Subject: New product: a radio-controlled flapping bird

Hello,

We sell flying toys online and want an eagle that flies by flapping its wings. It is for ages eight and up, for use in halls and calm gardens. We plan on 50,000 a year. The finished bird, without transmitter, should cost us no more than 7 dollars.

It should span 330 mm and weigh 15 g ready to fly. We want eight minutes of level flight and a recharge within half an hour. One channel sets the climb and the other steers, out to 15 m.

You will be working with our existing transmitter. It sends on 27 MHz and also charges the bird, which must carry a single 3.7 V lithium cell and draw no more than 2.4 W at full throttle. The charging lead gives 5 V. Its plug has three pins at 1.27 mm pitch (minus, plus, minus) and a grip of 6 x 4 mm, 12 mm long.

Most of our returns are birds that arrive broken or won't fly level out of the box. It ships assembled in a carton of 380 x 370 x 160 mm inside, and must fly after that parcel has dropped 1 m. Customers must be able to correct a bird that climbs or dives by hand, without tools, and the correction must survive landings. In handling, they may press anywhere along the tail's rear edge with 2 N.

It will hit walls and land on hard floors, so we need it to be soft where it meets people, and to pass EN 71-1. It should read as an eagle from across a room.

Regards,
Product manager, flying toys

---

## What 15 g leaves to work with

The mass governs everything. Span and a root chord of 100 mm give about 265 cm² of wing, so the loading is 0.147 N / 0.0265 m² = 5.5 N/m². That suits slow flight in a hall.

I estimate 0.5 A in level flight. Eight minutes then take 67 mAh. A 60 mAh cell would stop after 7.2 minutes, so I take 80 mAh, at 2.2 g. The 2.4 W limit means 0.65 A at 3.7 V, which points to a 7 x 16 mm coreless motor: 0.5 mN m at 21,000 rpm, or 1.1 W at the shaft. Motor and cell use a third of the mass. The rest has to be foam, cloth, thin carbon and small mouldings.

## From 21,000 rpm to a wingbeat

I want about 11 beats a second, a reduction of 32. In one stage a 9-tooth pinion would need a 288-tooth wheel, 86 mm across at module 0.3. Two stages, 9 to 48 and 9 to 54, keep the larger wheel under 17 mm.

At 75% efficiency the crank gets 0.5 x 32 x 0.75 = 12 mN m, and 31 mN m at a stall. I estimate a peak of 15 mN m at each wing. The rod pin is 12.5 mm from the hinge and the rod pulls at about 62 degrees, so each rod carries 1.4 N. Two rods on a 4.5 mm throw ask up to 2 x 1.4 x 4.5 = 12.6 mN m. That peak is slightly above the rated torque, and the stall torque is the reserve.

The gears and crank turn in plain plastic bores on steel pins. Ball bearings would not fit the cost.

## Keeping both wings together

Two geared cranks would beat in step, but add a wheel and a shaft. One crank pin shared by both rods is simplest, but the rods slant outward, so one wing would lead the other. I use one crank with two journals 67 degrees apart, which keeps the wings within 2.3 degrees of each other. Each wing travels from 8 degrees below level to 38 above.

The rods run 1.7 mm ahead of and behind the spars' plane. A long eye on each fills the fork of its root arm, so the pin is held at both ends. The same rod, turned over, serves the other side. The same root arm, turned end for end, serves the other wing, because its knuckles interleave on the hinge pin. That saves two moulds.

The 1.5 mm hinge pin stands out of the frame's post. A motor stalled at mid-stroke pulls with about 7 N, 4.1 mm from the post: 7 x 4.1 / 0.33 mm³ = 87 MPa, easy for stainless steel.

## A wing that makes its own thrust

Each spar is a 1 mm carbon rod. One sheet of cloth crosses both wings in a trough and is riveted to the boom 92 mm behind the spars. Its free trailing edge lags the spar and pushes air aft. Two separate wings would need two inner edges and two anchors. Clear tape wraps each spar and laps both faces of the cloth. A soft cap covers each spar's end, for people and for the carton.

## A soft body that still breathes

A 0.6 mm nylon shell weighs 0.68 kg/m². Bead foam of 45 g/l, 3.1 mm thick, weighs 0.14 and cushions the drop as well. Two moulded halves hold frame, cell and board in pockets, then are pegged and glued at the seam. Only the beak is a separate cap, for a crisp shape. It is the first thing to meet a face, where nylon would be too hard, so it is moulded in a soft thermoplastic elastomer, at some cost in gloss.

Foam also insulates. In level flight the motor turns 1.85 - 1.1 = 0.75 W into heat, so air enters under the chin and leaves by gills beside the motor and an open back under the wing.

## Steering for under a gram

A miniature servo brings a motor, gears and a feedback pot, too heavy and too dear. I put a 3 mm magnet on the rudder's hinge line, inside a 60 ohm coil. It gives an estimated 0.065 mN m at full throw, against 0.015 for the centring film and 0.025 for the air. One moulding holds the coil, the pivots and the 25 degree stops, so glued foam does not set the gap round the magnet. Once the arm is pinned, the coil also cages the magnet.

## Trim that a fingertip can set

The whole tail swings on a pin, 10 degrees each way in steps of 5. A springy pawl drops into notches with 45 degree flanks. A friction joint would creep on landing, and a screw needs a tool. The pawl's leg ends in a skid on which the bird lands. At the lowest setting the fin hangs 18.5 mm below the pivot. With a skid only 15 mm down, it would meet the floor first and push the tail against its notch. So the skid reaches 20.4 mm down, which leaves the fin 1.9 mm clear. Its leg, 19.5 mm long, sees a third more bending from a sideways knock than the short one would, so it is 1.9 mm thick instead of 1.6, which makes it 1.4 times as strong.

A push of 2 N at the middle of the rear edge bends the 1.4 mm square keel with 2 x 80 = 160 N mm, or 370 MPa, which pultruded carbon, good for over 1,000, stands. The boom, 1.7 mm square, sees about 480 MPa at the rump.

## Radio, charging and wires

The receiver board lies in the belly, with switch and charge socket facing down through a window. The outer two contacts are both minus, so the plug fits either way round. Charging at 0.27 A returns 67 mAh in 15 minutes plus the final taper, and is allowed only between 0 and 45 C.

The aerial trails free for 130 mm from behind the rump. Along the boom, the carbon and the coil's wires would screen it. Motor, cell and coil have three plugs that don't interchange, so a wrong connection can't cause a return.

## Fifty thousand a year

The plastic pieces are injection moulded, pins are headed, and tail skin, fin, rudder and films are die-cut. The wing cloth is laser-cut, which seals its edge, then heat-set. Nylon is the general choice. The crank gear, web, collar and hinge cap are acetal, and the beak is the elastomer.

The chassis is built first: motor, gears, crank, rods, wings, boom. Board and chassis go into the right half, the tail is pinned on behind, then plugs and cell go in. The left half closes it, and beak and cloth follow. Nothing is soldered inside the foam. The closed body can't be opened for repair, so a dead cell means a new bird. That saves mass and cost but stays open: from February 2027 the EU wants cells that users can replace, so a bird sold there needs a hatch.

## Check against the brief

- **Span 330 mm:** met, 2 x 165 mm with the wings level.
- **Mass 15 g:** likely missed, and to be weighed. The estimate is 15 g before the tail is strengthened, so what that adds must be saved elsewhere. It also depends on the foam: shells of 150 g/l instead of 45 would add over 2 g.
- **Carton:** met. The bird needs 330 x 305 x 140 mm of the 380 x 370 x 160 mm at the worst wing and tail positions.
- **Eight minutes level:** to be tested, in a hall and a calm garden. At full throttle 80 mAh lasts 7.4 minutes.
- **Recharge in half an hour:** to be tested; the current allows it.
- **2.4 W:** likely missed on a fresh cell, and to be tested; the estimate sits on the limit at 3.7 V. A fresh cell's 4.2 V makes it 2.7 W, so the decoder must also limit the motor's current, which it doesn't yet.
- **Two channels, 15 m:** to be tested with your transmitter.
- **Charging lead:** met; pitch, polarity and voltage match, and the 6 x 4 mm grip has 7 x 6.5 mm beside the switch.
- **Trim by hand:** no tools are needed. Its effect on flight and its hold through landings, also nose-high ones that meet the fin first, are to be tested, as is the skid under a sideways knock. If the fin pushes the tail out of its notch, the flanks must be steeper. In a flat landing the skid keeps the fin off the floor at every setting.
- **2 N on the tail's edge:** missed at the corners. If the 0.7 mm rear rod took it alone, 2 x 50 / 0.034 mm³ is about 3,000 MPa, and it would break. The rod must be thicker, and since a push at a corner also twists keel and boom with about 2 x 55 = 110 N mm, all three have to be sized together, which adds mass at the tail. The model that follows doesn't have this yet, and it holds up the release. At the middle, tail mount and frame are to be tested. The frame relies on the foam rump to take part of the boom's bending. All of it would put 9 N on 16 mm², more than such foam bears, so the shares must be worked out.
- **1 m parcel drop, walls, hard floors and EN 71-1:** to be tested. Foam, the soft beak, tip caps and the caged magnet are there for them. The tail's corners are still bare nylon and need soft caps. The cage must hold, as a loose magnet would exceed the standard's flux index of 50 kG²mm².
- **Reads as an eagle:** to be tested on buyers. White head, sunken eyes and orange beak serve it.
- **7 dollars:** not costed; parts, moulds and assembly must be added up before release. Shared arms and rods, plain bearings and the coil in place of a servo serve it.

design.py (build123d, millimetres) builds the pieces and their assembly, and ends with product, the parts list, where each made piece names the folder of its shop programs. Its other words: bodies: what moves as one, the first standing still; joins: how the copies of a body hold; joints: a tree, each at 0 in the pose drawn; holds_by: the pair that keeps a setting, or hand, or load; lifted: off the floor for this move; flexible: thin and springy; stops: copies that meet at the end of a range; loops: pins that close a linkage; couples: gears, screws, belts and cables; followers: pushed along until they touch; cables: drawn only; order: each copy with the way it comes from, and how far; show: about six seconds of the product at work; set: formed after fitting; flexes: a piece that bends as the hinge; slings: cloth or cord fast to two bodies; in_place: wound, tied or threaded where it sits; limbs: a latch, tab or flap that bends as part of its piece; yearly: how many are made in a year; spec: the ratings, loads, sizes and flows of such a product; drives: what moves each axis; balances: it walks, flies, swims or balances. Part 1 of 2:

FILE: design.py
"""A two-channel radio-controlled ornithopter of 330 mm span.

The bird's own frame has its origin on the wing hinge, in the plane of the spars:
x to its left, y aft, z up. The transmitter is a controller in a case of its own.
"""

import functools
import math
from bisect import bisect
from itertools import accumulate

from build123d import *


def sin(degrees):
    return math.sin(math.radians(degrees))


def cos(degrees):
    return math.cos(math.radians(degrees))


def tan(degrees):
    return math.tan(math.radians(degrees))


def polar(radius, degrees, about=(0, 0)):
    return (about[0] + radius * cos(degrees), about[1] + radius * sin(degrees))


def bearing(start, end):
    return math.degrees(math.atan2(end[1] - start[1], end[0] - start[0]))


# At rest the bird lies on its belly and on the skid under its tail socket
NOSE_UP = 5  # the skid reaches so low that the fin clears the floor at every trim setting
HINGE_HEIGHT = 41.8

# Fits
END_PLAY = 0.2
RUNNING = 0.1  # a cored bore on a steel pin
HINGE_PLAY, KNUCKLE_GAP = 0.05, 0.1  # of the wings' knuckles: round their pin, and along it
JOURNAL_PLAY = 0.2  # a moulding on a moulding
TIGHT = 0.05
FINE_TIGHT = 0.03  # on the knurls of the 1 mm pins and of the motor's shaft
MOTOR_TIGHT = 0.09
GLUE = 0.05
SEAT_PLAY = 0.1  # round what is glued into a hard socket
DRAFT = 0.75
FOAM_DRAFT = 1.5
THIN_WALL = 0.7  # nylon mouldings
FLOOR = 0.8  # of a blind hole: each pin is pressed down to it, which sets the end play
LEAD_IN, LEAD_IN_FLARE = 0.3, 0.2
FOAM_LEAD_IN = 0.6

# Head and body, one row a station: y, top, bottom, half width, height of the widest line,
# fullness above and below that line, and how much the sides lean in toward the top
BEAK_ROWS = [
    (-50.5, -24.2, -25.6, 0.6, -25, 2, 2, 0),
    (-50.2, -22.2, -26.3, 1.9, -25, 2.1, 2.2, 0.08),
    (-49.3, -19.6, -26.9, 3.8, -25, 2.2, 2.4, 0.15),
    (-47.5, -16.6, -27.5, 6.2, -25.2, 2.5, 2.8, 0.25),
    (-44.5, -13.4, -28.1, 8.8, -25.5, 2.8, 3.2, 0.3),
    (-40.5, -11.2, -28.8, 10.8, -25.8, 3.1, 3.4, 0.3),
    (-36, -10.2, -29.5, 12, -26, 3.3, 3.4, 0.3),
]
BODY_ROWS = [
    BEAK_ROWS[-1],
    (-32, -5.8, -30.1, 13.2, -25.5, 3.6, 3.4, 0.2),
    (-26, -2.2, -31.1, 14.1, -24.5, 4, 3.4, 0.11),
    (-17, -0.7, -32.9, 14.8, -24, 4.4, 3.3, 0.07),
    (-6, -1.2, -36.2, 15.2, -24, 4.4, 3.2, 0.06),
    (4.5, -3.4, -40, 15.1, -26, 2.6, 3.8, 0.06),  # from here aft, with a belly flat enough to sit on
    (16, -5, -40.5, 13.4, -26.5, 2.2, 4, 0.06),
    (28, -5.2, -38, 11.6, -25, 2.3, 4.2, 0.05),
    (44, -5.2, -32.8, 10.9, -21.5, 2.3, 4.2, 0.04),
    (58, -5.2, -28.1, 9.8, -19, 2.1, 3.8, 0.03),
    (65, -5.2, -21.5, 7.2, -14, 2.1, 2.6, 0),
    (70, -5.2, -14, 4.4, -9.4, 2, 2, 0),
    (72, -5.4, -11.2, 3, -8.2, 2, 2, 0),
]
FOAM_WALL = 3.1  # as thin as the beads fill
HOLLOW_FRONT, HOLLOW_END = -35.5, 62.5
BODY_END = BODY_ROWS[-1][0]
BEAK_BASE = BEAK_ROWS[-1][0]
BEAK_WALL = 0.6
SPIGOT_LENGTH = 3.2  # the head's nose, inside the beak
NOSTRIL_AT, NOSTRIL_R, RIDGE, RIDGE_W = (8.4, -43.9, -15.3), 2.4, 0.35, 0.9
EYE_AT, EYE_TOE_IN, EYE_LIFT = (10.4, -25.8, -13.2), 16, 9  # the floor of the socket, and how far it looks forward and up
SOCKET_R, EYE_R, EYE_RISE = 14.5, 30, 1.75
SLOT_FRONT, SLOT_REAR, SLOT_FLOOR, SLOT_CORNER = -6.8, 5.2, -13.5, 1.5  # the root arms and rods work in this slot
RIBS_Y, RIB_T, RIB_FACE = (37.5, 48), 3.2, 5.6  # they hold the cell and the board
BRIDGE_T, BRIDGE_RELIEF = 4.4, (2.2, 1.5)  # backs the board behind the charge socket, and clears the socket's legs
PEG, PEG_LENGTH, PEG_TAPER = 3.2, 2.5, 8  # two square pegs on the right half enter notches of the left
PEGS = ((HOLLOW_FRONT - PEG / 2 - 0.2, -20), (HOLLOW_END + PEG / 2, -13.8))
INLET_AT, INLET, INLET_HALF = (-14, -32), (18, 10), 5  # cooling air comes in under the chin
GILLS, GILL_W, GILL_RAKE = ((15, -23.5, 19), (25, -22.5, 17)), 6.5, 8  # it leaves beside the motor: y, z, height
BACK_VENT, BACK_VENT_EDGE, BACK_VENT_FLARE = (17, 59), (8, -10), 55  # and over the cell, under the wing: from and to, x and z

# Wings, each in the frame of its root arm: X along the spar, from the hinge
DIHEDRAL = 19
HALF_SPAN, CHORD = 165, 100
SPAR_D, SPAR_DROP = 1, 5.1  # the spar's line passes under the hinge
LEVER = 12.5
ARM_LENGTH, ARM_W, ARM_TIP_D = 24, 2.8, 2.3
SPAR_SOCKET = 8
HUB_D = 4.6  # of the knuckles, behind the cap
NECK_JOG, FORK_NOSE = 6, 6  # the inner knuckle's leg steps over in this length
CAP_D, CAP_T = 8, 1.6
TIP_CAP_D, TIP_CAP_LENGTH, TIP_CAP_END = 1.8, 4, 0.6  # soft caps on the spars' ends
FILM = 0.05
TROUGH_R = 40
TRAILING_EDGE = [(0, 100), (40, 99), (78, 95), (109, 85), (135, 63), (153, 32), (HALF_SPAN - TIP_CAP_LENGTH - 0.5, 2)]  # along the spar, chord
NOTCH_HALF, NOTCH_DEPTH = 3.5, 13.5  # clears the frame
TAPE_T, TAPE_LAP, TAPE_FROM, TAPE_LENGTH = 0.03, 3, 29, 130  # clear tape round each spar laps both faces of the cloth
STUD_Y, STUD_HOLE = 92, 3
PATCH, PATCH_T, PATCH_CORNER = 13, 0.1, 3  # spreads the stud's pull over the cloth

# Headed pins: diameter, length, head diameter, head height
LONG_PIN = (1.5, 15, 3.2, 0.6)
SHORT_PIN = (1, 8, 2, 0.4)
RUDDER_PIN = (1, 2.7, 2, 0.4)
KNURL_LENGTH = 1.2  # on each pin, clear of its bearings
SCREW_D, SCREW_LENGTH, SCREW_PITCH, SCREW_PILOT, SCREW_WASHER = 1.2, 3, 0.4, 0.9, (3.6, 0.3)  # holds the right rod on its journal

# Flapping drive, 32 to 1
MODULE, SHIFT, BACKLASH = 0.3, 0.35, 0.06
PINION_TEETH, MIDDLE_TEETH, CRANK_TEETH = 9, 48, 54
CRANK_DROP, THROW, ROD_LENGTH = 20, 4.5, 21.5
MIDDLE_BEARING, MOTOR_BEARING = -67, 183  # from the crank to the middle gear, and from there to the motor
JOURNAL_D, KEY_FLAT = 2.4, 0.6  # the flat's distance from the stud's axis
STAKE_D, STAKE_T = 3.1, 0.35
ROD_T, ROD_W, BIG_EYE_D, SMALL_EYE_D = 1.2, 1.6, 4, 2.8
WEB_T = 1.8
COLLAR_D, COLLAR_BORE = 3.4, 2
CRANK_FACE, CRANK_HUB_D, STUD_SEAT = 1.5, 3.2, 0.7
MIDDLE_FACE, PINION_FACE, PINION_NOSE_D = 1.2, 2.2, 2.1
WHEEL_GAP = 0.9  # between the two wheels' faces, of which end play and tilt can take 0.7
CRANK_HUB_T, MIDDLE_PINION_FACE = CRANK_FACE + WHEEL_GAP + MIDDLE_FACE, CRANK_FACE + WHEEL_GAP + 0.3
MOTOR_D, MOTOR_LENGTH, SHAFT_D, SHAFT_LENGTH = 7, 16, 1, 4  # coreless motor 0716
PLATE_T, THRUST_PAD, SLEEVE_LENGTH, BOSS_D = 0.9, 0.4, 6, 3.1
PINION_HOLE = 4.4
FRAME_RIB_T, SPINE_RIB, BRACE_RIB, GUSSET, GUSSET_DROP = 0.8, 3.8, 2.6, 2.6, 9
MIDDLE_RIM_R, MIDDLE_HUB_R, MIDDLE_WINDOWS = 5.9, 1.5, (3.9, 1.5)  # windows: radius of their ring, and their own
CRANK_RIM_R, CRANK_RECESS, CRANK_WINDOWS = 6.7, 0.6, (4.3, 1.7)
EAR_Z, EAR_REACH, EAR_W = -21, 13.4, 2.2

# Boom: 1.7 mm square carbon tube
BOOM, BOOM_BORE, BOOM_Z, BOOM_LENGTH = 1.7, 1, -7.5, 150
BOOM_SOCKET, TAIL_SOCKET = 8, 9.5
BOOM_SEAT = BOOM + SEAT_PLAY
SLEEVE = BOOM_SEAT + 2 * THIN_WALL
STUD_SLEEVE, STUD_POST_D, STUD_FLANGE, STUD_HEAD = 4, 2.2, (5, 0.6), (4.8, 0.7)  # flange and staked head: diameter, height
WIRE_SLEEVE_Y, WIRE_SLEEVE_LENGTH, WIRE_SLEEVE_WALL, WIRE_WAY = 139, 6, 0.15, (1.3, 0.5)  # ties the wires under the boom

# Tail, in its own frame: Y aft from the trim pivot, Z square to the skin
TAIL_Y, TAIL_UP = 160, 17
TAIL_WIDTH, TAIL_LENGTH, TAIL_ROOT, TAIL_FRONT = 110, 90, 48, 4
SKIN_Z, TAIL_ROD_D, ROD_INSET = 1.6, 0.7, 1.8
KEEL, KEEL_BORE, KEEL_SOCKET, TEE_SOCKET = 1.4, 0.8, 10, 3  # square carbon tube under the middle of the tail, in closed sockets
SEAT_W, SEAT_T, SEAT_LENGTH = 2.1, 1.45, 6  # the grooved seats of the tail rods
TRIM, TRIM_STEP, SECTOR_R, NOTCH, NOTCH_FLANK = 10, 5, 11, 0.4, 45
ROOT_BAR_W, ROOT_BAR_T = 2.3, 1.9  # takes the twist of the edge rods
FORK_WEB_T, FORK_WEB_DEPTH = 1.1, 10  # ties the cheeks together against a pinch, and runs into the root bar
PAWL_PRELOAD = 0.2  # the tooth is moulded so far past the bottom of its notch
CHEEK_T, CHEEK_DRAFT, STOP_W, STOP_REACH = 0.9, 0.5, 1.5, 1.7
PAWL_T, PAWL_W, PAWL_LENGTH, TOOTH_BAR = 1.5, 2.6, 10, (1.8, 1.3)  # its root is level with the notches, so it holds alike both ways
LEG_ROOT, LEG_FOOT, LEG_T, SKID_R = 5, 2.6, 1.9, 1  # the pawl's leg ends in the skid on which the bird lands

# Fin, rudder and its actuator, in the tail's frame
SHEET, JAWS_LENGTH, JAWS_DEPTH = 1.5, 5, 2.5
FIN_DEPTH, RUDDER_Y, HINGE_GAP = 20.5, 60, 3
RUDDER_CHORD, RUDDER_TOP, RUDDER_DEPTH, RUDDER_THROW = 27, -1.2, 19.5, 25
COIL_Z, COIL_D, COIL_BORE, COIL_T = -8.1, 7, 5.4, 2
MAGNET_D, MAGNET_T, MAGNET_BALL_D, MAGNET_FLOOR = 3, 2, 4.6, 0.6  # once the arm is pinned, the coil cages the magnet in its cup
HINGE_FILM, FILM_Z = (13, 2.4), -17.7  # the strip centres the rudder; it takes 0.015 mN m at full throw, and the air 0.025
HOLDER_D = COIL_D + SEAT_PLAY + 2 * 0.6
PIVOT_PLAY, LUG_D, LUG_T, EAR_T = 0.15, 2.4, 1.3, 1.2  # the arm's two ears swing between the holder's two lugs
POST_BACK, POST_T, HOLDER_SLEEVE, HOLDER_TAB = 2.6, 1.2, 3.5, (4, 1.6)
YOKE_W, RUDDER_NOTCH, ARM_TAB = 1, 8.5, (6, 6)
MAGNET_ARM_W, MAGNET_ARM_T, HORN_T, HORN_W = 2.8, 0.9, 0.75, 1.6

# Electrics
CELL = (14, 20, 6)  # 601420 pouch
CELL_AT = (0, 41, -18)
BOARD_W, BOARD_LENGTH, BOARD_T, BOARD_CORNER = 14, 33, 0.6, 1
BOARD_AT, BOARD_TILT = (0, 43, -28.2), 18
SWITCH_Y, SWITCH_BODY, SWITCH_TRAVEL, KNOB = 3, (3.6, 9, 3.5), 2, (1.5, 1.5, 2)
SOCKET_Y, SOCKET_BODY, SOCKET_PITCH = -5, (4.2, 2.2, 4.1), 1.27  # Mill-Max 851-43-003-10-001000; the charging lead's plug has a moulded grip, 6 x 4 and 12 long
WINDOW_HALF, WINDOW_FROM, WINDOW_TO = 3.5, -8, 8.1
PLUG_PITCH, PLUG_LENGTH, PLUG_HEIGHT, PLUG_WALL, PLUG_FLOOR = 1.2, 4.3, 1.4, 0.8, 0.2  # JST ACH, pressed in from above
BLADE = (0.2, 1, 1.1)  # the socket's contacts
COIL_SOCKET, COIL_SOCKET_OFFSET, COIL_PITCH = (4, 2.9, 4.25), 0.45, 1  # JST SH, upright; its body stands so far behind the middle of its pads
COIL_PLUG, COIL_PLUG_TOP, COIL_PLUG_NOSE, COIL_PLUG_KEY = (3, 2.8, 5), 6.3, 1.7, (0.5, 0.4)  # its top above the board, its nose's thickness
COIL_BLADE = (0.2, 0.6, 3.5)  # the socket's contacts, from the board up
PLUGS = {"motor": (-3.7, -13.5, 180), "cell": (2.9, -13.5, 0), "coil": (0, 13.5, 0)}  # x, y and angle; at 0 the wires of an ACH plug leave forward
AERIAL_PAD = (4.6, 14.6)
AERIAL_D, AERIAL_TRAIL = 0.3, 130  # stranded wire, 7 x 0.05, that trails free and ends short of the rudder
AERIAL_SLEEVE_Y = 76  # a second wire sleeve, just behind the rump, takes the aerial's pull
AERIAL_ASIDE, AERIAL_DROOP = 6, 55  # at rest it meets the floor so far beside the boom and behind that sleeve

# Stations along the drive's axes
WEB_REAR = WEB_T / 2
ROD_REAR = WEB_REAR + END_PLAY + ROD_T
ROD_FRONT = -ROD_REAR
CRANK_FRONT = ROD_REAR + END_PLAY + STUD_SEAT
GEARS_REAR = CRANK_FRONT + CRANK_HUB_T
PLATE_REAR = GEARS_REAR + END_PLAY + THRUST_PAD + PLATE_T
FORK_HALF = SHORT_PIN[1] / 2  # of the root arms and of the tail mount
KNUCKLE_T = FORK_HALF - ROD_REAR - END_PLAY
CAP_REAR = -FORK_HALF - KNUCKLE_GAP
MIDDLE_PIN_FRONT = GEARS_REAR - MIDDLE_FACE - MIDDLE_PINION_FACE - END_PLAY
PINION_REAR = GEARS_REAR + THRUST_PAD
PINION_BORE = SHAFT_LENGTH - (PLATE_REAR - PINION_REAR)
COLLAR_FRONT = CRANK_FRONT + LONG_PIN[1] - COLLAR_BORE
BOOM_END = PLATE_REAR + BOOM_LENGTH

# The drive seen from ahead. The two crank pins stand STAGGER apart, which keeps the wings within 2.3 degrees of each other
CRANK = (0, -CRANK_DROP)
MIDDLE = polar(MODULE * (PINION_TEETH + CRANK_TEETH) / 2, MIDDLE_BEARING, CRANK)
MOTOR = polar(MODULE * (PINION_TEETH + MIDDLE_TEETH) / 2, MOTOR_BEARING, MIDDLE)
ARM_PIN = (math.sqrt(LEVER**2 - SPAR_DROP**2), -SPAR_DROP)
LEFT_PIN = polar(LEVER, DIHEDRAL + bearing((0, 0), ARM_PIN))
RIGHT_PIN = (-LEFT_PIN[0], LEFT_PIN[1])
STAGGER = 2 * (90 - bearing(CRANK, LEFT_PIN))
REACH = math.dist(CRANK, LEFT_PIN)
CRANK_ANGLE = bearing(CRANK, LEFT_PIN) - math.degrees(math.acos((THROW**2 + REACH**2 - ROD_LENGTH**2) / (2 * THROW * REACH)))
LEFT_JOURNAL, RIGHT_JOURNAL = polar(THROW, CRANK_ANGLE, CRANK), polar(THROW, CRANK_ANGLE + STAGGER, CRANK)
MIDDLE_ANGLE = MIDDLE_BEARING + 180 + (180 + (MIDDLE_BEARING - CRANK_ANGLE) * CRANK_TEETH) / PINION_TEETH
PINION_ANGLE = MOTOR_BEARING + 180 + (180 + (MOTOR_BEARING - MIDDLE_ANGLE) * MIDDLE_TEETH) / PINION_TEETH
STROKE = [math.degrees(math.acos((LEVER**2 + CRANK_DROP**2 - (ROD_LENGTH + way * THROW) ** 2) / (2 * LEVER * CRANK_DROP))) - 90 - bearing((0, 0), LEFT_PIN) for way in (-1, 1)]

SPAR_LENGTH = HALF_SPAN - TIP_CAP_END - ARM_LENGTH + SPAR_SOCKET

# The membrane lies on the spars and crosses the middle in a trough, whose floor holds the hinge's axis
FILM_DROP = SPAR_DROP - SPAR_D / 2
TROUGH_FLOOR = FILM_DROP / sin(DIHEDRAL) - TROUGH_R * tan(DIHEDRAL / 2)

# The tail's rods meet at its corners
TAIL_REAR = TAIL_FRONT + TAIL_LENGTH
SPLAY = math.degrees(math.atan2((TAIL_WIDTH - TAIL_ROOT) / 2, TAIL_LENGTH))
EDGE_FOOT = (TAIL_ROOT / 2 - ROD_INSET / cos(SPLAY) + ROD_INSET * tan(SPLAY), TAIL_FRONT + ROD_INSET)
CORNER = (EDGE_FOOT[0] + (TAIL_LENGTH - 2 * ROD_INSET) * tan(SPLAY), TAIL_REAR - ROD_INSET)
CORNER_GAP = 1.2
EDGE_FEET = [((side * EDGE_FOOT[0], EDGE_FOOT[1]), 90 - side * SPLAY) for side in (1, -1)]
CORNER_LEGS = [side * (90 - SPLAY) / 2 for side in (1, -1)]
EDGE_ROD, REAR_ROD = math.dist(EDGE_FOOT, CORNER) - CORNER_GAP, 2 * (CORNER[0] - CORNER_GAP)
KEEL_Z, KEEL_SEAT = SKIN_Z - TAIL_ROD_D - KEEL / 2, KEEL + SEAT_PLAY
KEEL_SLEEVE = 2 * (SKIN_Z - KEEL_Z)
KEEL_LENGTH = CORNER[1] - SEAT_W / 2 - TAIL_FRONT
ROOT_BAR_Y, JAWS_END = TAIL_FRONT + 0.3, TAIL_FRONT + KEEL_SOCKET
FIN_FRONT = JAWS_END - JAWS_LENGTH

# The rudder's pivot, from the middle of the coil
EAR_NEAR = HOLDER_D / 2 + END_PLAY
EAR_FAR = EAR_NEAR + EAR_T
LUG_NEAR = EAR_FAR + PIVOT_PLAY
LUG_FAR = LUG_NEAR + LUG_T

UP = (Align.CENTER, Align.CENTER, Align.MIN)
DOWN = (Align.CENTER, Align.CENTER, Align.MAX)


# ---------------------------------------------------------------- sculpted bodies


def smooth(rows, count):
    """Rows at even steps, on curves through the given ones that never overshoot them."""
    steps = [math.hypot(b[0] - a[0], max(abs(v - u) for u, v in zip(a[1:4], b[1:4]))) for a, b in zip(rows, rows[1:])]
    rates = [[(v - u) / h for u, v in zip(a, b)] for a, b, h in zip(rows, rows[1:], steps)]
    slopes = [rates[0], *([2 * p * q / (p + q) if p * q > 0 else 0 for p, q in zip(a, b)] for a, b in zip(rates, rates[1:])), rates[-1]]
    out = []
    for i in range(count):
        s, k = i * sum(steps) / (count - 1), 0
        while k < len(steps) - 1 and s > steps[k]:
            s, k = s - steps[k], k + 1
        t, h = s / steps[k], steps[k]
        out.append([(1 + 2 * t) * (1 - t) ** 2 * a + t * (1 - t) ** 2 * h * p + t * t * (3 - 2 * t) * b + t * t * (t - 1) * h * q for a, b, p, q in zip(rows[k], rows[k + 1], slopes[k], slopes[k + 1])])
    return out


def inset(rows, wall):
    """The rows of the room inside a wall."""
    out = []
    for k, (y, top, bottom, half, waist, *form) in enumerate(rows):
        a, b = rows[max(k - 1, 0)], rows[min(k + 1, len(rows) - 1)]
        down, up, across = (wall * math.hypot(1, (b[i] - a[i]) / (b[0] - a[0])) for i in (1, 2, 3))
        out.append((y, top - down, bottom + up, half - across, max(waist, bottom + up + 0.6 * (waist - bottom)), *form))
    return out


def flank(row, side=1):
    """One side of a section, from the top of the seam to its bottom, with draft where it leaves the seam."""
    y, top, bottom, half, waist, above, below, lean = row
    slope, fine = tan(FOAM_DRAFT), []
    for k in range(361):
        high, power = (top - waist, above) if k < 180 else (waist - bottom, below)
        rise = math.copysign(abs(cos(k / 2)) ** (2 / power), cos(k / 2))
        x = half * sin(k / 2) ** (2 / power) * (1 - lean * max(rise, 0) ** 1.3) if 0 < k < 360 else 0
        fine.append(Vector(side * x, y, waist + (high - slope * x) * rise))
    run = [0, *accumulate((b - a).length for a, b in zip(fine, fine[1:]))]
    spots = [(bisect(run, s := run[-1] * k / 16) - 1, s) for k in range(1, 16)]
    points = [fine[0], *(fine[i] + (fine[i + 1] - fine[i]) * ((s - run[i]) / (run[i + 1] - run[i])) for i, s in spots), fine[-1]]
    ways = [Vector(side * way, 0, -2 * slope).normalized() * (run[-1] / 16) for way in (1, -1)]
    return Edge.make_spline(points, ways, parameters=list(range(17)), scale=False)


def sections(rows, whole=False):
    """Faces across the bird at these rows: its left half, or both halves."""
    flanks = [flank(row) for row in rows]
    return [Face(Wire([edge, flank(row, -1) if whole else Edge.make_line(edge @ 1, edge @ 0)])) for row, edge in zip(rows, flanks)]


def eye_plane():
    return Plane(EYE_AT, x_dir=(sin(EYE_TOE_IN), cos(EYE_TOE_IN), 0), z_dir=(cos(EYE_TOE_IN), -sin(EYE_TOE_IN), tan(EYE_LIFT)))


def pocket(centre, length, height, depth, tilt=0):
    """A drafted pocket in a body half, from the seam outward."""
    with BuildPart() as part:
        with BuildSketch(Plane.YZ):
            with Locations(centre):
                Rectangle(length, height, rotation=tilt)
        extrude(amount=depth, taper=DRAFT)
    return part.part


def funnel(centre, length, height, mouth, tilt=0):
    """The lead-in of a pocket whose mouth lies so far from the seam."""
    with BuildPart() as part:
        for depth, flare in ((0, FOAM_LEAD_IN + 0.1), (mouth, FOAM_LEAD_IN), (mouth + FOAM_LEAD_IN, -GLUE)):
            with BuildSketch(Plane.YZ.offset(depth)):
                with Locations(centre):
                    Rectangle(length + 2 * flare, height + 2 * flare, rotation=tilt)
        loft(ruled=True)
    return part.part


def pegs(play=0):
    """The tapered pegs that line up the halves, or with some play their notches, which are open to the hollow."""
    opening = 1 if play else 0
    with BuildPart() as part:
        with BuildSketch(Plane.YZ):
            with Locations(PEGS[0]):
                Rectangle(PEG + play + 2 * opening, PEG + play)
            with Locations((PEGS[1][0] - opening / 2, PEGS[1][1])):
                Rectangle(PEG + play + opening, PEG + play)
        extrude(amount=PEG_LENGTH + 2 * play, taper=PEG_TAPER)
    return part.part


def on_board(along, above):
    """A point of the board's frame, seen from the side."""
    return polar(along, BOARD_TILT, polar(above, BOARD_TILT + 90, BOARD_AT[1:]))


@functools.cache
def body_skin():
    """The outside of the left half: head, breast and belly, the spigot for the beak, the eye and the slot for the arms."""
    spigot = inset([row for row in smooth(BEAK_ROWS, 40) if row[0] > BEAK_BASE - SPIGOT_LENGTH - 0.3], BEAK_WALL + GLUE)
    with BuildPart() as eye:
        with Locations(eye_plane()):
            with Locations((0, 0, SOCKET_R)):
                Sphere(SOCKET_R, rotation=(90, 0, 90))
            with Locations((0, 0, EYE_RISE - EYE_R)):
                Sphere(EYE_R, mode=Mode.SUBTRACT)
    with BuildPart() as skin:
        loft(sections(smooth(BODY_ROWS, 34)))
        loft(sections(spigot))
        add(eye.part, mode=Mode.SUBTRACT)
        with BuildSketch(Plane.YZ):
            with Locations(((SLOT_FRONT + SLOT_REAR) / 2, SLOT_FLOOR)):
                RectangleRounded(SLOT_REAR - SLOT_FRONT, 20, SLOT_CORNER, align=(Align.CENTER, Align.MIN))
        extrude(amount=20, taper=-FOAM_DRAFT, mode=Mode.SUBTRACT)
    return skin.part


@functools.cache
def body_room():
    """The inside of the left half: its hollow less ribs, bridge and end walls, the seats of frame, boom, wires, cell and board, and the vents."""
    rows = [row for row in smooth(BODY_ROWS, 30) if row[0] < HOLLOW_END + 4]
    board, ear = on_board(0, BOARD_T / 2), (PLATE_REAR - PLATE_T / 2, EAR_Z)
    board_slot, ear_slot = (BOARD_LENGTH + 0.6, BOARD_T + 0.25), (PLATE_T + 0.45, EAR_W + 0.45)
    bridge = [on_board(SOCKET_Y + side * BRIDGE_T / 2, BOARD_T / 2) for side in (-1, 1)]
    rump = (HOLLOW_END + BODY_END) / 2
    back_vent = pocket((sum(BACK_VENT) / 2, BOOM_Z), BACK_VENT[1] - BACK_VENT[0], 12, 2 * BACK_VENT_EDGE[0])
    with BuildPart() as room:
        loft(sections(inset(rows, FOAM_WALL)))
        with Locations(eye_plane()):
            with Locations((0, 0, SOCKET_R)):
                Sphere(SOCKET_R + FOAM_WALL, rotation=(90, 0, 90), mode=Mode.SUBTRACT)
        with BuildSketch(Plane.YZ):
            with Locations((HOLLOW_FRONT - 5, -20), (HOLLOW_END + 5, -20)):
                Rectangle(10, 40)
        extrude(amount=12, taper=-FOAM_DRAFT, mode=Mode.SUBTRACT)
        with BuildSketch(Plane.YZ.offset(RIB_FACE)):
            with Locations(*[(y, -25) for y in RIBS_Y]):
                Rectangle(RIB_T, 40)
        extrude(amount=10, taper=-FOAM_DRAFT, mode=Mode.SUBTRACT)
        add(funnel(board, board_slot[0] - 4, board_slot[1], RIB_FACE, BOARD_TILT))
        with BuildSketch(Plane.YZ):
            Polygon(*bridge, *[(y, CELL_AT[2]) for y, _ in bridge[::-1]], align=None)
        extrude(amount=10, taper=-FOAM_DRAFT, mode=Mode.SUBTRACT)
        add(pocket(on_board(SOCKET_Y, BOARD_T), BRIDGE_T + 2, 2 * BRIDGE_RELIEF[1], BRIDGE_RELIEF[0], BOARD_TILT))
        add(pocket(board, *board_slot, BOARD_W / 2 + GLUE, BOARD_TILT))
        add(funnel(ear, *ear_slot, EAR_REACH - 1.7))
        add(pocket(ear, *ear_slot, EAR_REACH + GLUE))
        add(pocket((PLATE_REAR + 1.5, -4), 2 * BOOM_SOCKET, 11, SLEEVE / 2 + 0.9))
        add(pocket((rump, BOOM_Z), 2 * (BODY_END - HOLLOW_END), BOOM + GLUE, (BOOM + GLUE) / 2))
        add(pocket((rump, BOOM_Z - BOOM / 2 - 0.25), 2 * (BODY_END - HOLLOW_END), 0.7, 0.6))
        add(pocket(CELL_AT[1:], CELL[1] + 1, CELL[2] + 0.25, CELL[0] / 2 + GLUE))
        add(pocket(on_board((WINDOW_FROM + WINDOW_TO) / 2, -4), WINDOW_TO - WINDOW_FROM, 7, WINDOW_HALF, BOARD_TILT))
        add(pocket(INLET_AT, *INLET, INLET_HALF))
        add(split(back_vent, Plane((BACK_VENT_EDGE[0], 0, BACK_VENT_EDGE[1]), z_dir=(-cos(BACK_VENT_FLARE), 0, sin(BACK_VENT_FLARE))), mode=Mode.PRIVATE))
        with BuildSketch(Plane.YZ):
            for y, z, height in GILLS:
                with Locations((y, z)):
                    SlotOverall(height, GILL_W, rotation=90 - GILL_RAKE)
        extrude(amount=16, taper=FOAM_DRAFT)
    return room.part


@functools.cache
def body_half():
    with BuildPart() as half:
        add(body_skin())
        add(body_room(), mode=Mode.SUBTRACT)
    return half.part


def make_left_body():
    with BuildPart() as half:
        add(body_half())
        add(pegs(SEAT_PLAY), mode=Mode.SUBTRACT)
    return half.part


def make_right_body():
    with BuildPart() as half:
        add(mirror(body_half(), Plane.YZ, mode=Mode.PRIVATE))
        add(pegs())
    return half.part


@functools.cache
def beak_skin():
    rows = smooth(BEAK_ROWS, 14)
    with BuildPart() as skin:
        loft(sections(rows, whole=True))
        with Locations(*[(side * NOSTRIL_AT[0], *NOSTRIL_AT[1:]) for side in (1, -1)]):
            Sphere(NOSTRIL_R, mode=Mode.SUBTRACT)
        # The ridge down its middle
        with BuildSketch(Plane.YZ):
            with BuildLine():
                tops = [row[:2] for row in rows]
                raised = [polar(RIDGE, bearing(before, after) + 90, top) for before, top, after in zip(tops, tops[1:], tops[2:])]
                crest = Spline((tops[0][0] - RIDGE, BEAK_ROWS[0][4]), *raised, (BEAK_BASE, tops[-1][1] + RIDGE))
                Polyline(crest @ 1, (BEAK_BASE, BEAK_ROWS[0][4]), crest @ 0)
            make_face()
        extrude(amount=RIDGE_W / 2, both=True)
    return skin.part


@functools.cache
def beak_room():
    rows = inset([row for row in smooth(BEAK_ROWS, 14) if row[0] > BEAK_ROWS[0][0] + BEAK_WALL], BEAK_WALL)
    with BuildPart() as room:
        loft(sections(rows, whole=True))
    return room.part


def make_beak():
    """A thin soft cap on the foam nose."""
    with BuildPart() as beak:
        add(beak_skin())
        add(beak_room(), mode=Mode.SUBTRACT)
    return beak.part


# ---------------------------------------------------------------- flapping drive: Z points forward along each axis


def gear_outline(teeth):
    """Involute teeth of 20 degrees, one of them on X. Pinions are shifted out, and wheels in."""
    shift, backlash = (SHIFT, 0) if teeth == PINION_TEETH else (-SHIFT, BACKLASH)
    pitch = MODULE * teeth / 2
    base, tip, root = pitch * cos(20), pitch + MODULE * (1 + shift), pitch - MODULE * (1.25 - shift)
    involute = lambda r: math.degrees(math.tan(angle := math.acos(min(base / r, 1))) - angle)
    half = lambda r: math.degrees((MODULE * (math.pi / 2 + 2 * shift * tan(20)) - backlash) / (2 * pitch)) + involute(pitch) - involute(r)
    radii = [root + (tip - root) * k / 4 for k in range(5)]
    edges = []
    for k in range(teeth):
        middle, next_middle = 360 * k / teeth, 360 * (k + 1) / teeth
        rising, falling = ([Vector(polar(r, middle + way * half(r))) for r in radii] for way in (-1, 1))
        edges += [Edge.make_spline(rising), Edge.make_line(rising[-1], falling[-1]), Edge.make_spline(falling[::-1]), Edge.make_line(falling[0], polar(root, next_middle - half(root)))]
    return Face(Wire(edges))


def link_outline(start, start_d, end, end_d):
    """Two eyes and the taper between them."""
    way = bearing(start, end)
    spread = 90 - math.degrees(math.asin((start_d - end_d) / 2 / math.dist(start, end)))
    a, b, c, d = (polar(size / 2, way + side * spread, at) for at, size, side in ((start, start_d, -1), (end, end_d, -1), (end, end_d, 1), (start, start_d, 1)))
    return Face(Wire([Edge.make_line(a, b), Edge.make_three_point_arc(b, polar(end_d / 2, way, end), c), Edge.make_line(c, d), Edge.make_three_point_arc(d, polar(-start_d / 2, way, start), a)]))


def hole(at, diameter, mouth, end):
    """A cored hole along Z, with a lead-in at its mouth."""
    r, way = diameter / 2, math.copysign(LEAD_IN, end - mouth)
    with BuildPart() as pin:
        with BuildSketch(Plane.XZ):
            Polygon((0, mouth), (r + LEAD_IN_FLARE, mouth), (r, mouth + way), (r, end), (0, end), align=None)
        revolve(axis=Axis.Z)
    return Pos(at) * pin.part


def square_hole(size, mouth, end):
    """The seat of a square tube along Z, with a lead-in at its mouth."""
    with BuildPart() as pin:
        for height, flare in ((mouth, LEAD_IN_FLARE), (mouth + math.copysign(LEAD_IN, end - mouth), 0), (end, 0)):
            with BuildSketch(Plane.XY.offset(height)):
                Rectangle(size + 2 * flare, size + 2 * flare)
        loft(ruled=True)
    return pin.part


def make_frame():
    """Carries the wing hinge, both gears, the motor and the boom. Z = 0 is the back of its plate."""
    hinge_post = PLATE_REAR + CAP_REAR
    hinge_floor, middle_floor = PLATE_REAR - (CAP_REAR - CAP_T + LONG_PIN[1]), PLATE_REAR - (MIDDLE_PIN_FRONT + SHORT_PIN[1])
    crank_boss = COLLAR_FRONT - END_PLAY - PLATE_REAR
    front = PLATE_T + THRUST_PAD
    sleeve_d = MOTOR_D + 2 * THIN_WALL
    with BuildPart() as frame:
        with BuildSketch():
            add(link_outline((0, 0), BOSS_D + 0.9, CRANK, BOSS_D + 1.3))
            add(link_outline(CRANK, BOSS_D + 0.9, MIDDLE, BOSS_D + 0.3))
            add(link_outline(MIDDLE, BOSS_D, MOTOR, BOSS_D + 1))
            add(link_outline(CRANK, BOSS_D + 0.7, MOTOR, BOSS_D + 1))
            with Locations(MOTOR):
                Circle(sleeve_d / 2 + 0.2)
            with Locations((0, EAR_Z)):
                RectangleRounded(2 * EAR_REACH, EAR_W, 0.4)
        extrude(amount=PLATE_T)
        # Post of the wing hinge, and the pads behind the gears
        with BuildSketch(Plane.XY.offset(PLATE_T)):
            Circle(BOSS_D / 2 + 0.25)
        extrude(amount=hinge_post - PLATE_T, taper=DRAFT)
        with BuildSketch(Plane.XY.offset(PLATE_T)):
            with Locations(CRANK, MIDDLE):
                Circle(BOSS_D / 2 - 0.1)
        extrude(amount=THRUST_PAD)
        # A gusset under the post and a rib behind it carry the rods' pull down to the crank's bearing
        with BuildSketch(Plane.XY.offset(PLATE_T)):
            Rectangle(FRAME_RIB_T, GUSSET_DROP, align=(Align.CENTER, Align.MAX))
        extrude(amount=GUSSET, taper=DRAFT)
        # On the back: ribs, boom socket, bosses of the hinge pin and the middle pin, crank bearing, motor sleeve
        for start, end, height in (((0, -BOSS_D / 2), CRANK, SPINE_RIB), (CRANK, MIDDLE, BRACE_RIB), (MIDDLE, MOTOR, BRACE_RIB), (MOTOR, CRANK, BRACE_RIB)):
            with BuildSketch():
                with Locations(start):
                    Rectangle(math.dist(start, end), FRAME_RIB_T, rotation=bearing(start, end), align=(Align.MIN, Align.CENTER))
            extrude(amount=-height, taper=DRAFT)
        with BuildSketch():
            with Locations((0, BOOM_Z)):
                RectangleRounded(SLEEVE + 0.15, SLEEVE + 0.15, 0.4)
        extrude(amount=-BOOM_SOCKET, taper=DRAFT)
        for at, diameter, length in (((0, 0), BOSS_D + 0.5, FLOOR - hinge_floor), (MIDDLE, SHORT_PIN[0] + 1.6, FLOOR - middle_floor), (CRANK, BOSS_D + 0.15, crank_boss), (MOTOR, sleeve_d + 0.1, SLEEVE_LENGTH)):
            with BuildSketch():
                with Locations(at):
                    Circle(diameter / 2)
            extrude(amount=-length, taper=DRAFT)
        # Bores
        add(Pos(0, BOOM_Z) * square_hole(BOOM_SEAT, -BOOM_SOCKET, 0), mode=Mode.SUBTRACT)
        add(hole((0, 0), LONG_PIN[0] - TIGHT, hinge_post, hinge_floor), mode=Mode.SUBTRACT)
        add(hole(CRANK, LONG_PIN[0] + RUNNING, front, -crank_boss), mode=Mode.SUBTRACT)
        add(hole(MIDDLE, SHORT_PIN[0] - FINE_TIGHT, front, middle_floor), mode=Mode.SUBTRACT)
        add(hole(MOTOR, MOTOR_D - MOTOR_TIGHT, -SLEEVE_LENGTH, 0), mode=Mode.SUBTRACT)
        add(hole(MOTOR, PINION_HOLE, PLATE_T, 0), mode=Mode.SUBTRACT)
    return frame.part


def pinion_bore():
    return hole((0, 0), SHAFT_D - FINE_TIGHT, 0, PINION_BORE)


def make_pinion():
    """Its blind bore seats on the end of the motor's shaft."""
    with BuildPart() as pinion:
        extrude(gear_outline(PINION_TEETH), PINION_FACE, dir=(0, 0, 1))
        Cylinder(PINION_NOSE_D / 2, PINION_BORE + FLOOR, align=UP)
        add(pinion_bore(), mode=Mode.SUBTRACT)
    return pinion.part


def make_middle_gear():
    """Wheel and pinion in one. Z = 0 is the back of the wheel."""
    with BuildPart() as gear:
        extrude(gear_outline(MIDDLE_TEETH), MIDDLE_FACE, dir=(0, 0, 1))
        with BuildSketch():
            Circle(MIDDLE_RIM_R)
            Circle(MIDDLE_HUB_R, mode=Mode.SUBTRACT)
        extrude(amount=MIDDLE_FACE - THIN_WALL, mode=Mode.SUBTRACT)
        with PolarLocations(MIDDLE_WINDOWS[0], 5):
            Cylinder(MIDDLE_WINDOWS[1], MIDDLE_FACE, align=UP, mode=Mode.SUBTRACT)
        extrude(Pos(0, 0, MIDDLE_FACE) * gear_outline(PINION_TEETH), MIDDLE_PINION_FACE, dir=(0, 0, 1))
        add(hole((0, 0), SHORT_PIN[0] + RUNNING, MIDDLE_FACE + MIDDLE_PINION_FACE, 0), mode=Mode.SUBTRACT)
    return gear.part


def keyed(diameter, flat):
    """The section of the stud's end: a circle with one flat."""
    with BuildSketch() as section:
        Circle(diameter / 2)
        with Locations((flat, 0)):
            Rectangle(diameter, diameter, align=(Align.MIN, Align.CENTER), mode=Mode.SUBTRACT)
    return section.sketch


def key_lead_in():
    """The mouth of the web's keyed hole. Z = 0 is the back of the web."""
    with BuildPart() as mouth:
        for height, flare in ((0, LEAD_IN_FLARE), (LEAD_IN, 0)):
            add(Pos(THROW, 0, height) * keyed(JOURNAL_D - TIGHT + 2 * flare, KEY_FLAT - TIGHT / 2 + flare))
        loft()
    return mouth.part


def stake_head():
    """The head that a hot punch forms on the stud, in the web's countersink. Z = 0 is the back of the web."""
    with BuildPart() as head:
        with Locations((THROW, 0, WEB_T)):
            Cone(JOURNAL_D / 2, STAKE_D / 2, STAKE_T, align=DOWN)
    return head.part


def crank_gear(key_length):
    """Its stud stands on a solid spoke, is the left rod's journal and keys the web. Z = 0 is its front face."""
    journal_end = CRANK_FRONT - WEB_REAR
    with BuildPart() as gear:
        extrude(gear_outline(CRANK_TEETH), CRANK_FACE, dir=(0, 0, -1))
        with BuildSketch(Plane.XY.offset(-CRANK_FACE)):
            Circle(CRANK_RIM_R)
            Rectangle(CRANK_RIM_R + 1, CRANK_HUB_D - 0.4, align=(Align.MIN, Align.CENTER), mode=Mode.SUBTRACT)
        extrude(amount=CRANK_RECESS, mode=Mode.SUBTRACT)
        Cylinder(CRANK_HUB_D / 2, CRANK_HUB_T, align=DOWN)
        with PolarLocations(CRANK_WINDOWS[0], 4, start_angle=72, angular_range=288):
            Cylinder(CRANK_WINDOWS[1], CRANK_FACE, align=DOWN, mode=Mode.SUBTRACT)
        with Locations((THROW, 0)):
            Cylinder(JOURNAL_D / 2 + 0.5, STUD_SEAT, align=UP)
            Cylinder(JOURNAL_D / 2, journal_end, align=UP)
        extrude(Pos(THROW, 0, journal_end) * keyed(JOURNAL_D, KEY_FLAT), key_length)
        add(hole((0, 0), LONG_PIN[0] - TIGHT, 0, -CRANK_HUB_T), mode=Mode.SUBTRACT)
    return gear.part


def make_crank_gear():
    """As it is once staked."""
    with BuildPart() as gear:
        add(crank_gear(WEB_T - STAKE_T))
        with Locations((0, 0, CRANK_FRONT - WEB_REAR)):
            add(stake_head())
    return gear.part


def make_crank_web():
    """Carries the right rod's journal, STAGGER ahead of the left one's, and is staked on the gear's stud. Its origin is on the crank's axis."""
    first, second = (THROW, 0), polar(THROW, STAGGER)
    journal_end = WEB_T + ROD_T + 2 * END_PLAY
    with BuildPart() as web:
        extrude(link_outline(first, JOURNAL_D + 2.2, second, JOURNAL_D + 1), WEB_T, dir=(0, 0, 1))
        with Locations((*second, WEB_T)):
            Cylinder(JOURNAL_D / 2, journal_end - WEB_T, align=UP)
        chamfer(web.edges().sort_by(Axis.Z)[-1], LEAD_IN_FLARE)
        add(hole(second, SCREW_PILOT, journal_end, 0), mode=Mode.SUBTRACT)
        extrude(Pos(first) * keyed(JOURNAL_D - TIGHT, KEY_FLAT - TIGHT / 2), WEB_T, mode=Mode.SUBTRACT)
        add(key_lead_in(), mode=Mode.SUBTRACT)
        add(stake_head(), mode=Mode.SUBTRACT)
    return web.part


def collar_bore():
    return hole((0, 0), LONG_PIN[0] - TIGHT, 0, COLLAR_BORE)


def make_collar():
    """A cap that seats on the end of the crank's shaft."""
    with BuildPart() as collar:
        Cylinder(COLLAR_D / 2, COLLAR_BORE + FLOOR, align=UP)
        add(collar_bore(), mode=Mode.SUBTRACT)
    return collar.part


def make_crank_screw():
    with BuildPart() as screw:
        Cylinder(SCREW_D / 2, SCREW_LENGTH, align=DOWN)
        Cylinder(SCREW_WASHER[0] / 2, SCREW_WASHER[1], align=UP)
        Cylinder(SCREW_D, SCREW_D * 0.75, align=UP)
        fillet(screw.edges().sort_by(Axis.Z)[-1], SCREW_D / 3)
    return screw.part


def rod_bores():
    return [hole((0, 0), JOURNAL_D + JOURNAL_PLAY, 0, ROD_T), hole((ROD_LENGTH, 0), SHORT_PIN[0] + RUNNING, 0, ROD_REAR - ROD_FRONT)]


def make_rod():
    """One moulding serves both sides: its long eye fills the root arm's fork, with the shank at one end or, turned over, at the other."""
    with BuildPart() as rod:
        with BuildSketch():
            Circle(BIG_EYE_D / 2)
            Rectangle(ROD_LENGTH, ROD_W, align=(Align.MIN, Align.CENTER))
            with Locations((ROD_LENGTH, 0)):
                Circle(SMALL_EYE_D / 2)
            fillet([v for v in vertices() if abs(abs(v.Y) - ROD_W / 2) < 1e-4], 1.5)
        extrude(amount=ROD_T)
        with BuildSketch(Plane.XY.offset(ROD_T)):
            with Locations((ROD_LENGTH, 0)):
                Circle(SMALL_EYE_D / 2 - 0.05)
        extrude(amount=ROD_REAR - ROD_FRONT - ROD_T, taper=DRAFT)
        add(rod_bores(), mode=Mode.SUBTRACT)
    return rod.part


JOG_FROM, FORK_END = HUB_D / 2 + 0.5, ARM_PIN[0] + SMALL_EYE_D / 2 + END_PLAY


def fork_room():
    """Between the legs of a root arm, for the rod's eye and for one knuckle of the other arm."""
    leg, inner = FORK_HALF - KNUCKLE_T, FORK_HALF - 2 * KNUCKLE_T - KNUCKLE_GAP
    with BuildPart() as room:
        with BuildSketch(Plane.XZ):
            Polygon((-HUB_D, -leg), (FORK_END, -leg), (FORK_END + FORK_NOSE / 3, -0.5), (FORK_END + FORK_NOSE / 3, 0.5), (FORK_END, leg), (JOG_FROM + NECK_JOG, leg), (JOG_FROM, inner), (-HUB_D, inner), align=None)
        extrude(amount=ARM_LENGTH, both=True)
    return room.part


def spar_seat():
    return Location((0, -SPAR_DROP, 0), (0, 90, 0)) * hole((0, 0), SPAR_D + SEAT_PLAY, ARM_LENGTH, ARM_LENGTH - SPAR_SOCKET)


def make_root_arm():
    """A fork that bears on the hinge pin at two knuckles and holds the rod's pin at both ends. One moulding serves both wings: turned end for end, the knuckles interleave."""
    stepped, nose = FORK_HALF - KNUCKLE_T - KNUCKLE_GAP, FORK_END + FORK_NOSE
    with BuildPart() as arm:
        with BuildSketch():
            Circle(HUB_D / 2)
            add(link_outline((0, 0), ARM_W + 0.4, ARM_PIN, ARM_W + 0.2))
            add(link_outline(ARM_PIN, ARM_W + 0.1, (nose + 1, -SPAR_DROP), ARM_TIP_D - 0.3))
        extrude(amount=FORK_HALF, both=True)
        with BuildSketch(Plane.XZ):
            Polygon((-HUB_D, -FORK_HALF), (FORK_END, -FORK_HALF), (nose, -0.4), (nose, 0.4), (FORK_END, FORK_HALF), (JOG_FROM + NECK_JOG, FORK_HALF), (JOG_FROM, stepped), (-HUB_D, stepped), align=None)
        extrude(amount=ARM_LENGTH, both=True, mode=Mode.INTERSECT)
        with Locations(Location((FORK_END + 1, -SPAR_DROP, 0), (0, 90, 0))):
            Cone(ARM_W / 2, ARM_TIP_D / 2, ARM_LENGTH - FORK_END - 1, align=UP)
        add(fork_room(), mode=Mode.SUBTRACT)
        add(spar_seat(), mode=Mode.SUBTRACT)
        for mouth in (-FORK_HALF, stepped):
            add(hole((0, 0), LONG_PIN[0] + HINGE_PLAY, mouth, 0), mode=Mode.SUBTRACT)
        for mouth in (-FORK_HALF, FORK_HALF):
            add(hole(ARM_PIN, SHORT_PIN[0] - FINE_TIGHT, mouth, 0), mode=Mode.SUBTRACT)
    return arm.part


def make_hinge_cap():
    with BuildPart() as cap:
        Cylinder(CAP_D / 2, CAP_T, align=UP)
        fillet(cap.edges().sort_by(Axis.Z)[-1], CAP_T - 0.3)
        with BuildSketch():
            Circle(CAP_D / 2 - 1.1)
            Circle(LONG_PIN[0] / 2 + 0.9, mode=Mode.SUBTRACT)
        extrude(amount=CAP_T - 0.9, mode=Mode.SUBTRACT)
        add(hole((0, 0), LONG_PIN[0] - TIGHT, CAP_T, 0), mode=Mode.SUBTRACT)
    return cap.part


def pin_profile(diameter, length, head_d, head_t):
    """Radius and height, from the tip to the crown; the head bears on z = 0."""
    r, head = diameter / 2, head_d / 2
    return [(0, -length), (r - LEAD_IN_FLARE, -length), (r, -length + LEAD_IN), (r, 0), (head, 0), (head, head_t * 0.4), (head * 0.85, head_t * 0.75), (head * 0.5, head_t), (0, head_t)]


def headed_pin(sizes):
    with BuildPart() as pin:
        with BuildSketch(Plane.XZ):
            Polygon(*pin_profile(*sizes), align=None)
        revolve(axis=Axis.Z)
    return pin.part


def make_long_pin():
    return headed_pin(LONG_PIN)


def make_short_pin():
    return headed_pin(SHORT_PIN)


def make_rudder_pin():
    return headed_pin(RUDDER_PIN)


def make_motor_can():
    with BuildPart() as can:
        Cylinder(MOTOR_D / 2, MOTOR_LENGTH, align=DOWN)
        chamfer(can.edges().filter_by(GeomType.CIRCLE), 0.25)
        Cylinder(1.2, 0.5, align=UP)
        with Locations((0, 0, 0.5)):
            Cylinder(SHAFT_D / 2 + 0.02, MOTOR_LENGTH - 1, align=DOWN, mode=Mode.SUBTRACT)
    return can.part


def make_motor_rotor():
    # The knurl under the pinion is drawn smooth
    with BuildPart() as rotor:
        with Locations((0, 0, SHAFT_LENGTH)):
            Cylinder(SHAFT_D / 2, SHAFT_LENGTH + MOTOR_LENGTH - 1.6, align=DOWN)
    return rotor.part


# ---------------------------------------------------------------- wings


def carbon_rod(diameter, length):
    with BuildPart() as rod:
        Cylinder(diameter / 2, length, align=UP)
    return rod.part


def make_spar():
    return carbon_rod(SPAR_D, SPAR_LENGTH)

def make_tip_cap():
    """Z = 0 is the end of the spar."""
    with BuildPart() as cap:
        with Locations((0, 0, TIP_CAP_END)):
            Cylinder(TIP_CAP_D / 2, TIP_CAP_LENGTH, align=DOWN)
        fillet(cap.edges().sort_by(Axis.Z)[-1], TIP_CAP_D / 2 - 0.1)
        Cylinder((SPAR_D + GLUE) / 2, TIP_CAP_LENGTH, align=DOWN, mode=Mode.SUBTRACT)
    return cap.part


def across(along):
    """Where a point of the flat wing, so far along the spar, lies across the bird."""
    return along * cos(DIHEDRAL) + FILM_DROP * sin(DIHEDRAL) if along else 0


def membrane_plan():
    """The membrane seen from above: it begins on top of the spars, is cut back round the root arms and the frame, and has a round hole for the stud."""
    edge = [(across(along), chord - SPAR_D / 2) for along, chord in TRAILING_EDGE]
    behind_arm = ARM_W / 2 + 0.4
    outline = [edge[-1], (edge[-1][0], 0), (across(TAPE_FROM), 0), (across(ARM_LENGTH + 1), behind_arm), (across(FORK_END + FORK_NOSE), behind_arm), (across(FORK_END), SLOT_REAR), (NOTCH_HALF, SLOT_REAR), (NOTCH_HALF, NOTCH_DEPTH - NOTCH_HALF)]
    with BuildSketch() as plan:
        with BuildLine():
            Spline(*[(-x, y) for x, y in edge[:0:-1]], *edge)
            for side in (1, -1):
                Polyline(*[(side * x, y) for x, y in outline])
            ThreePointArc((NOTCH_HALF, NOTCH_DEPTH - NOTCH_HALF), (0, NOTCH_DEPTH), (-NOTCH_HALF, NOTCH_DEPTH - NOTCH_HALF))
        make_face()
        with Locations((0, STUD_Y)):
            Circle(STUD_HOLE / 2, mode=Mode.SUBTRACT)
    return plan.sketch


def make_membrane():
    """One sheet over both wings."""
    with BuildPart() as membrane:
        with BuildSketch(Plane.XZ.offset(5)):
            with BuildLine():
                tips = []
                for radius in (TROUGH_R, TROUGH_R - FILM):
                    bend = CenterArc((TROUGH_FLOOR, TROUGH_R), radius, -90, DIHEDRAL)
                    Line((0, TROUGH_R - radius), bend @ 0)
                    tips.append(PolarLine(bend @ 1, HALF_SPAN, DIHEDRAL) @ 1)
                Line(*tips)
                mirror(about=Plane.YZ)
            make_face()
        extrude(amount=CHORD + 10, dir=(0, 1, 0))
        extrude(membrane_plan(), HALF_SPAN, dir=(0, 0, 1), both=True, mode=Mode.INTERSECT)
    return membrane.part


def make_spar_tape():
    """Lies on the cloth, runs round the spar and is pressed to the cloth again from below. X points aft and Y up from the spar's axis."""
    centre, radius, under = (0, FILM / 2), (SPAR_D + FILM) / 2, SPAR_D / 2
    with BuildPart() as tape:
        with BuildSketch():
            with BuildLine():
                ends = []
                for off in (0, TAPE_T):
                    wrap = CenterArc(centre, radius + off, 90, 225)
                    meets = ((wrap @ 1).X + under - off - (wrap @ 1).Y, under - off)
                    ends.append((Line(wrap @ 0, (TAPE_LAP, (wrap @ 0).Y)) @ 1, Polyline(wrap @ 1, meets, (TAPE_LAP + SPAR_D, under - off)) @ 1))
                for inside, outside in zip(*ends):
                    Line(inside, outside)
            make_face()
        extrude(amount=TAPE_LENGTH / 2, both=True)
    return tape.part


def square_tube(size, bore, length):
    with BuildPart() as tube:
        with BuildSketch():
            Rectangle(size, size)
            Circle(bore / 2, mode=Mode.SUBTRACT)
        extrude(amount=length)
    return tube.part


def make_boom():
    return square_tube(BOOM, BOOM_BORE, BOOM_LENGTH)


STUD_NECK_D, STUD_GRIP = STUD_HOLE - RUNNING, FILM + PATCH_T


def stud_head():
    """The low dome that is staked over the patch. Z = 0 is its underside."""
    rim, height = STUD_HEAD[0] / 2, STUD_HEAD[1]
    with BuildPart() as head:
        with BuildSketch(Plane.XZ):
            with BuildLine():
                Polyline((0, height), (0, 0), (rim, 0), (rim, height / 2))
                TangentArc((0, height), (rim, height / 2), tangent=(1, 0))
            make_face()
        revolve(axis=Axis.Z)
    return head.part


def wing_stud(neck_length):
    """Its flange bears the membrane. Its origin is on the boom's axis."""
    film, post, neck, flange = -BOOM_Z, STUD_POST_D / 2, STUD_NECK_D / 2, STUD_FLANGE[0] / 2
    with BuildPart() as stud:
        with BuildSketch(Plane.XZ):
            Polygon((0, 1), (post, 1), (post, film - STUD_FLANGE[1] - 0.6), (flange, film - STUD_FLANGE[1]), (flange, film), (neck, film), (neck, film + neck_length), (0, film + neck_length), align=None)
        revolve(axis=Axis.Z)
        with BuildSketch(Plane.XZ):
            RectangleRounded(SLEEVE, SLEEVE, 0.4)
        extrude(amount=STUD_SLEEVE / 2, both=True)
        for side in (1, -1):
            add(Rot(90, 0, 0) * square_hole(BOOM_SEAT, side * STUD_SLEEVE / 2, 0), mode=Mode.SUBTRACT)
    return stud.part


def make_wing_stud():
    """As it is once staked: membrane and patch are riveted between its flange and its head."""
    with BuildPart() as stud:
        add(wing_stud(STUD_GRIP))
        with Locations((0, 0, STUD_GRIP - BOOM_Z)):
            add(stud_head())
    return stud.part


WING_PATCH = [(x * PATCH / 2, y * PATCH / 2, PATCH_CORNER) for x, y in ((-1, -1), (1, -1), (1, 1), (-1, 1))]


def make_wing_patch():
    with BuildPart() as patch:
        add(die_cut(WING_PATCH, PATCH_T))
        Cylinder(STUD_HOLE / 2, PATCH_T, align=UP, mode=Mode.SUBTRACT)
    return patch.part


# ---------------------------------------------------------------- tail


def in_tail(y, z):
    """A point of the tail's frame, in the frame of the socket."""
    return polar(z, TAIL_UP + 90, polar(y, TAIL_UP))


BAR_TOP, PAWL_TOP = -SECTOR_R - 0.15, -SECTOR_R + PAWL_T / 2
SKID_Y = in_tail(-PAWL_LENGTH - LEG_FOOT / 2, -SECTOR_R)[0]
SKID = (SKID_Y, ((TAIL_Y + SKID_Y) * sin(NOSE_UP) + SKID_R - HINGE_HEIGHT) / cos(NOSE_UP) - BOOM_Z)
SOCKET_MOUTH = BOOM_END - TAIL_Y - TAIL_SOCKET


def boom_end_seat():
    return Rot(-90, 0, 0) * square_hole(BOOM_SEAT, SOCKET_MOUTH, SOCKET_MOUTH + TAIL_SOCKET)


def make_tail_socket():
    """Ends the boom, carries the trim pivot, holds the setting with its pawl, and keeps the fin off the ground with its skid. Its origin is on the pivot."""
    mouth, root, under = SOCKET_MOUTH, -PAWL_LENGTH, PAWL_TOP - PAWL_T
    tip, bar = -SECTOR_R + NOTCH + PAWL_PRELOAD, TOOTH_BAR[0] / 2
    base = (tip - BAR_TOP) * tan(NOTCH_FLANK)
    with BuildPart() as socket:
        with BuildSketch(Plane.YZ):
            with Locations((mouth, 0)):
                Rectangle(-mouth, SLEEVE, align=(Align.MIN, Align.CENTER))
        extrude(amount=SLEEVE / 2, both=True)
        with Locations(Rot(0, 90, 0)):
            Cylinder(SLEEVE / 2 + 0.1, 2 * (FORK_HALF - CHEEK_T) - END_PLAY)
        # Leg, skid and pawl
        with BuildSketch(Plane.YZ):
            Polygon((mouth + 0.5, -1.2), in_tail(root - LEG_FOOT, -SECTOR_R), polar(SKID_R, 190, SKID), polar(SKID_R, -10, SKID), in_tail(root, under - 0.4), in_tail(root, PAWL_TOP + 0.4), (mouth + 0.5 + LEG_ROOT, -1.2), align=None)
            with Locations(SKID):
                Circle(SKID_R)
        extrude(amount=LEG_T / 2, both=True)
        with BuildSketch(Plane.YZ):
            upper = [(root - LEG_FOOT / 2, PAWL_T / 2 + 0.4), (root, PAWL_T / 2 + 0.4), (root + 0.4, PAWL_T / 2), (bar - 0.1, PAWL_T / 2)]
            Polygon(*[in_tail(y, -SECTOR_R + side * z) for side in (-1, 1) for y, z in upper[::-side]], align=None)
        extrude(amount=PAWL_W / 2, both=True)
        with BuildSketch(Plane.YZ):
            Polygon(*[in_tail(*corner) for corner in ((-bar, BAR_TOP - TOOTH_BAR[1]), (bar, BAR_TOP - TOOTH_BAR[1]), (bar, BAR_TOP), (base, BAR_TOP), (0, tip), (-base, BAR_TOP), (-bar, BAR_TOP))], align=None)
        extrude(amount=FORK_HALF, both=True)
        add(boom_end_seat(), mode=Mode.SUBTRACT)
        add(Rot(0, 90, 0) * hole((0, 0), SHORT_PIN[0] + RUNNING, FORK_HALF - CHEEK_T - END_PLAY / 2, -FORK_HALF), mode=Mode.SUBTRACT)
    return socket.part


def groove(start, angle, length):
    """The seat of a tail rod, open at the top, which is z = 0."""
    with BuildPart() as seat:
        with BuildSketch(Plane((*start, 0), x_dir=(-sin(angle), cos(angle), 0), z_dir=(cos(angle), sin(angle), 0))):
            with Locations((0, -TAIL_ROD_D / 2)):
                Circle((TAIL_ROD_D + SEAT_PLAY) / 2)
                Rectangle(TAIL_ROD_D + SEAT_PLAY, TAIL_ROD_D, align=(Align.CENTER, Align.MIN))
        extrude(amount=length)
    return seat.part


def keel_seat():
    return Pos(0, 0, KEEL_Z) * Rot(-90, 0, 0) * square_hole(KEEL_SEAT, JAWS_END, TAIL_FRONT)


def trim_bore():
    return Rot(0, 90, 0) * hole((0, 0), SHORT_PIN[0] - FINE_TIGHT, FORK_HALF, -FORK_HALF)
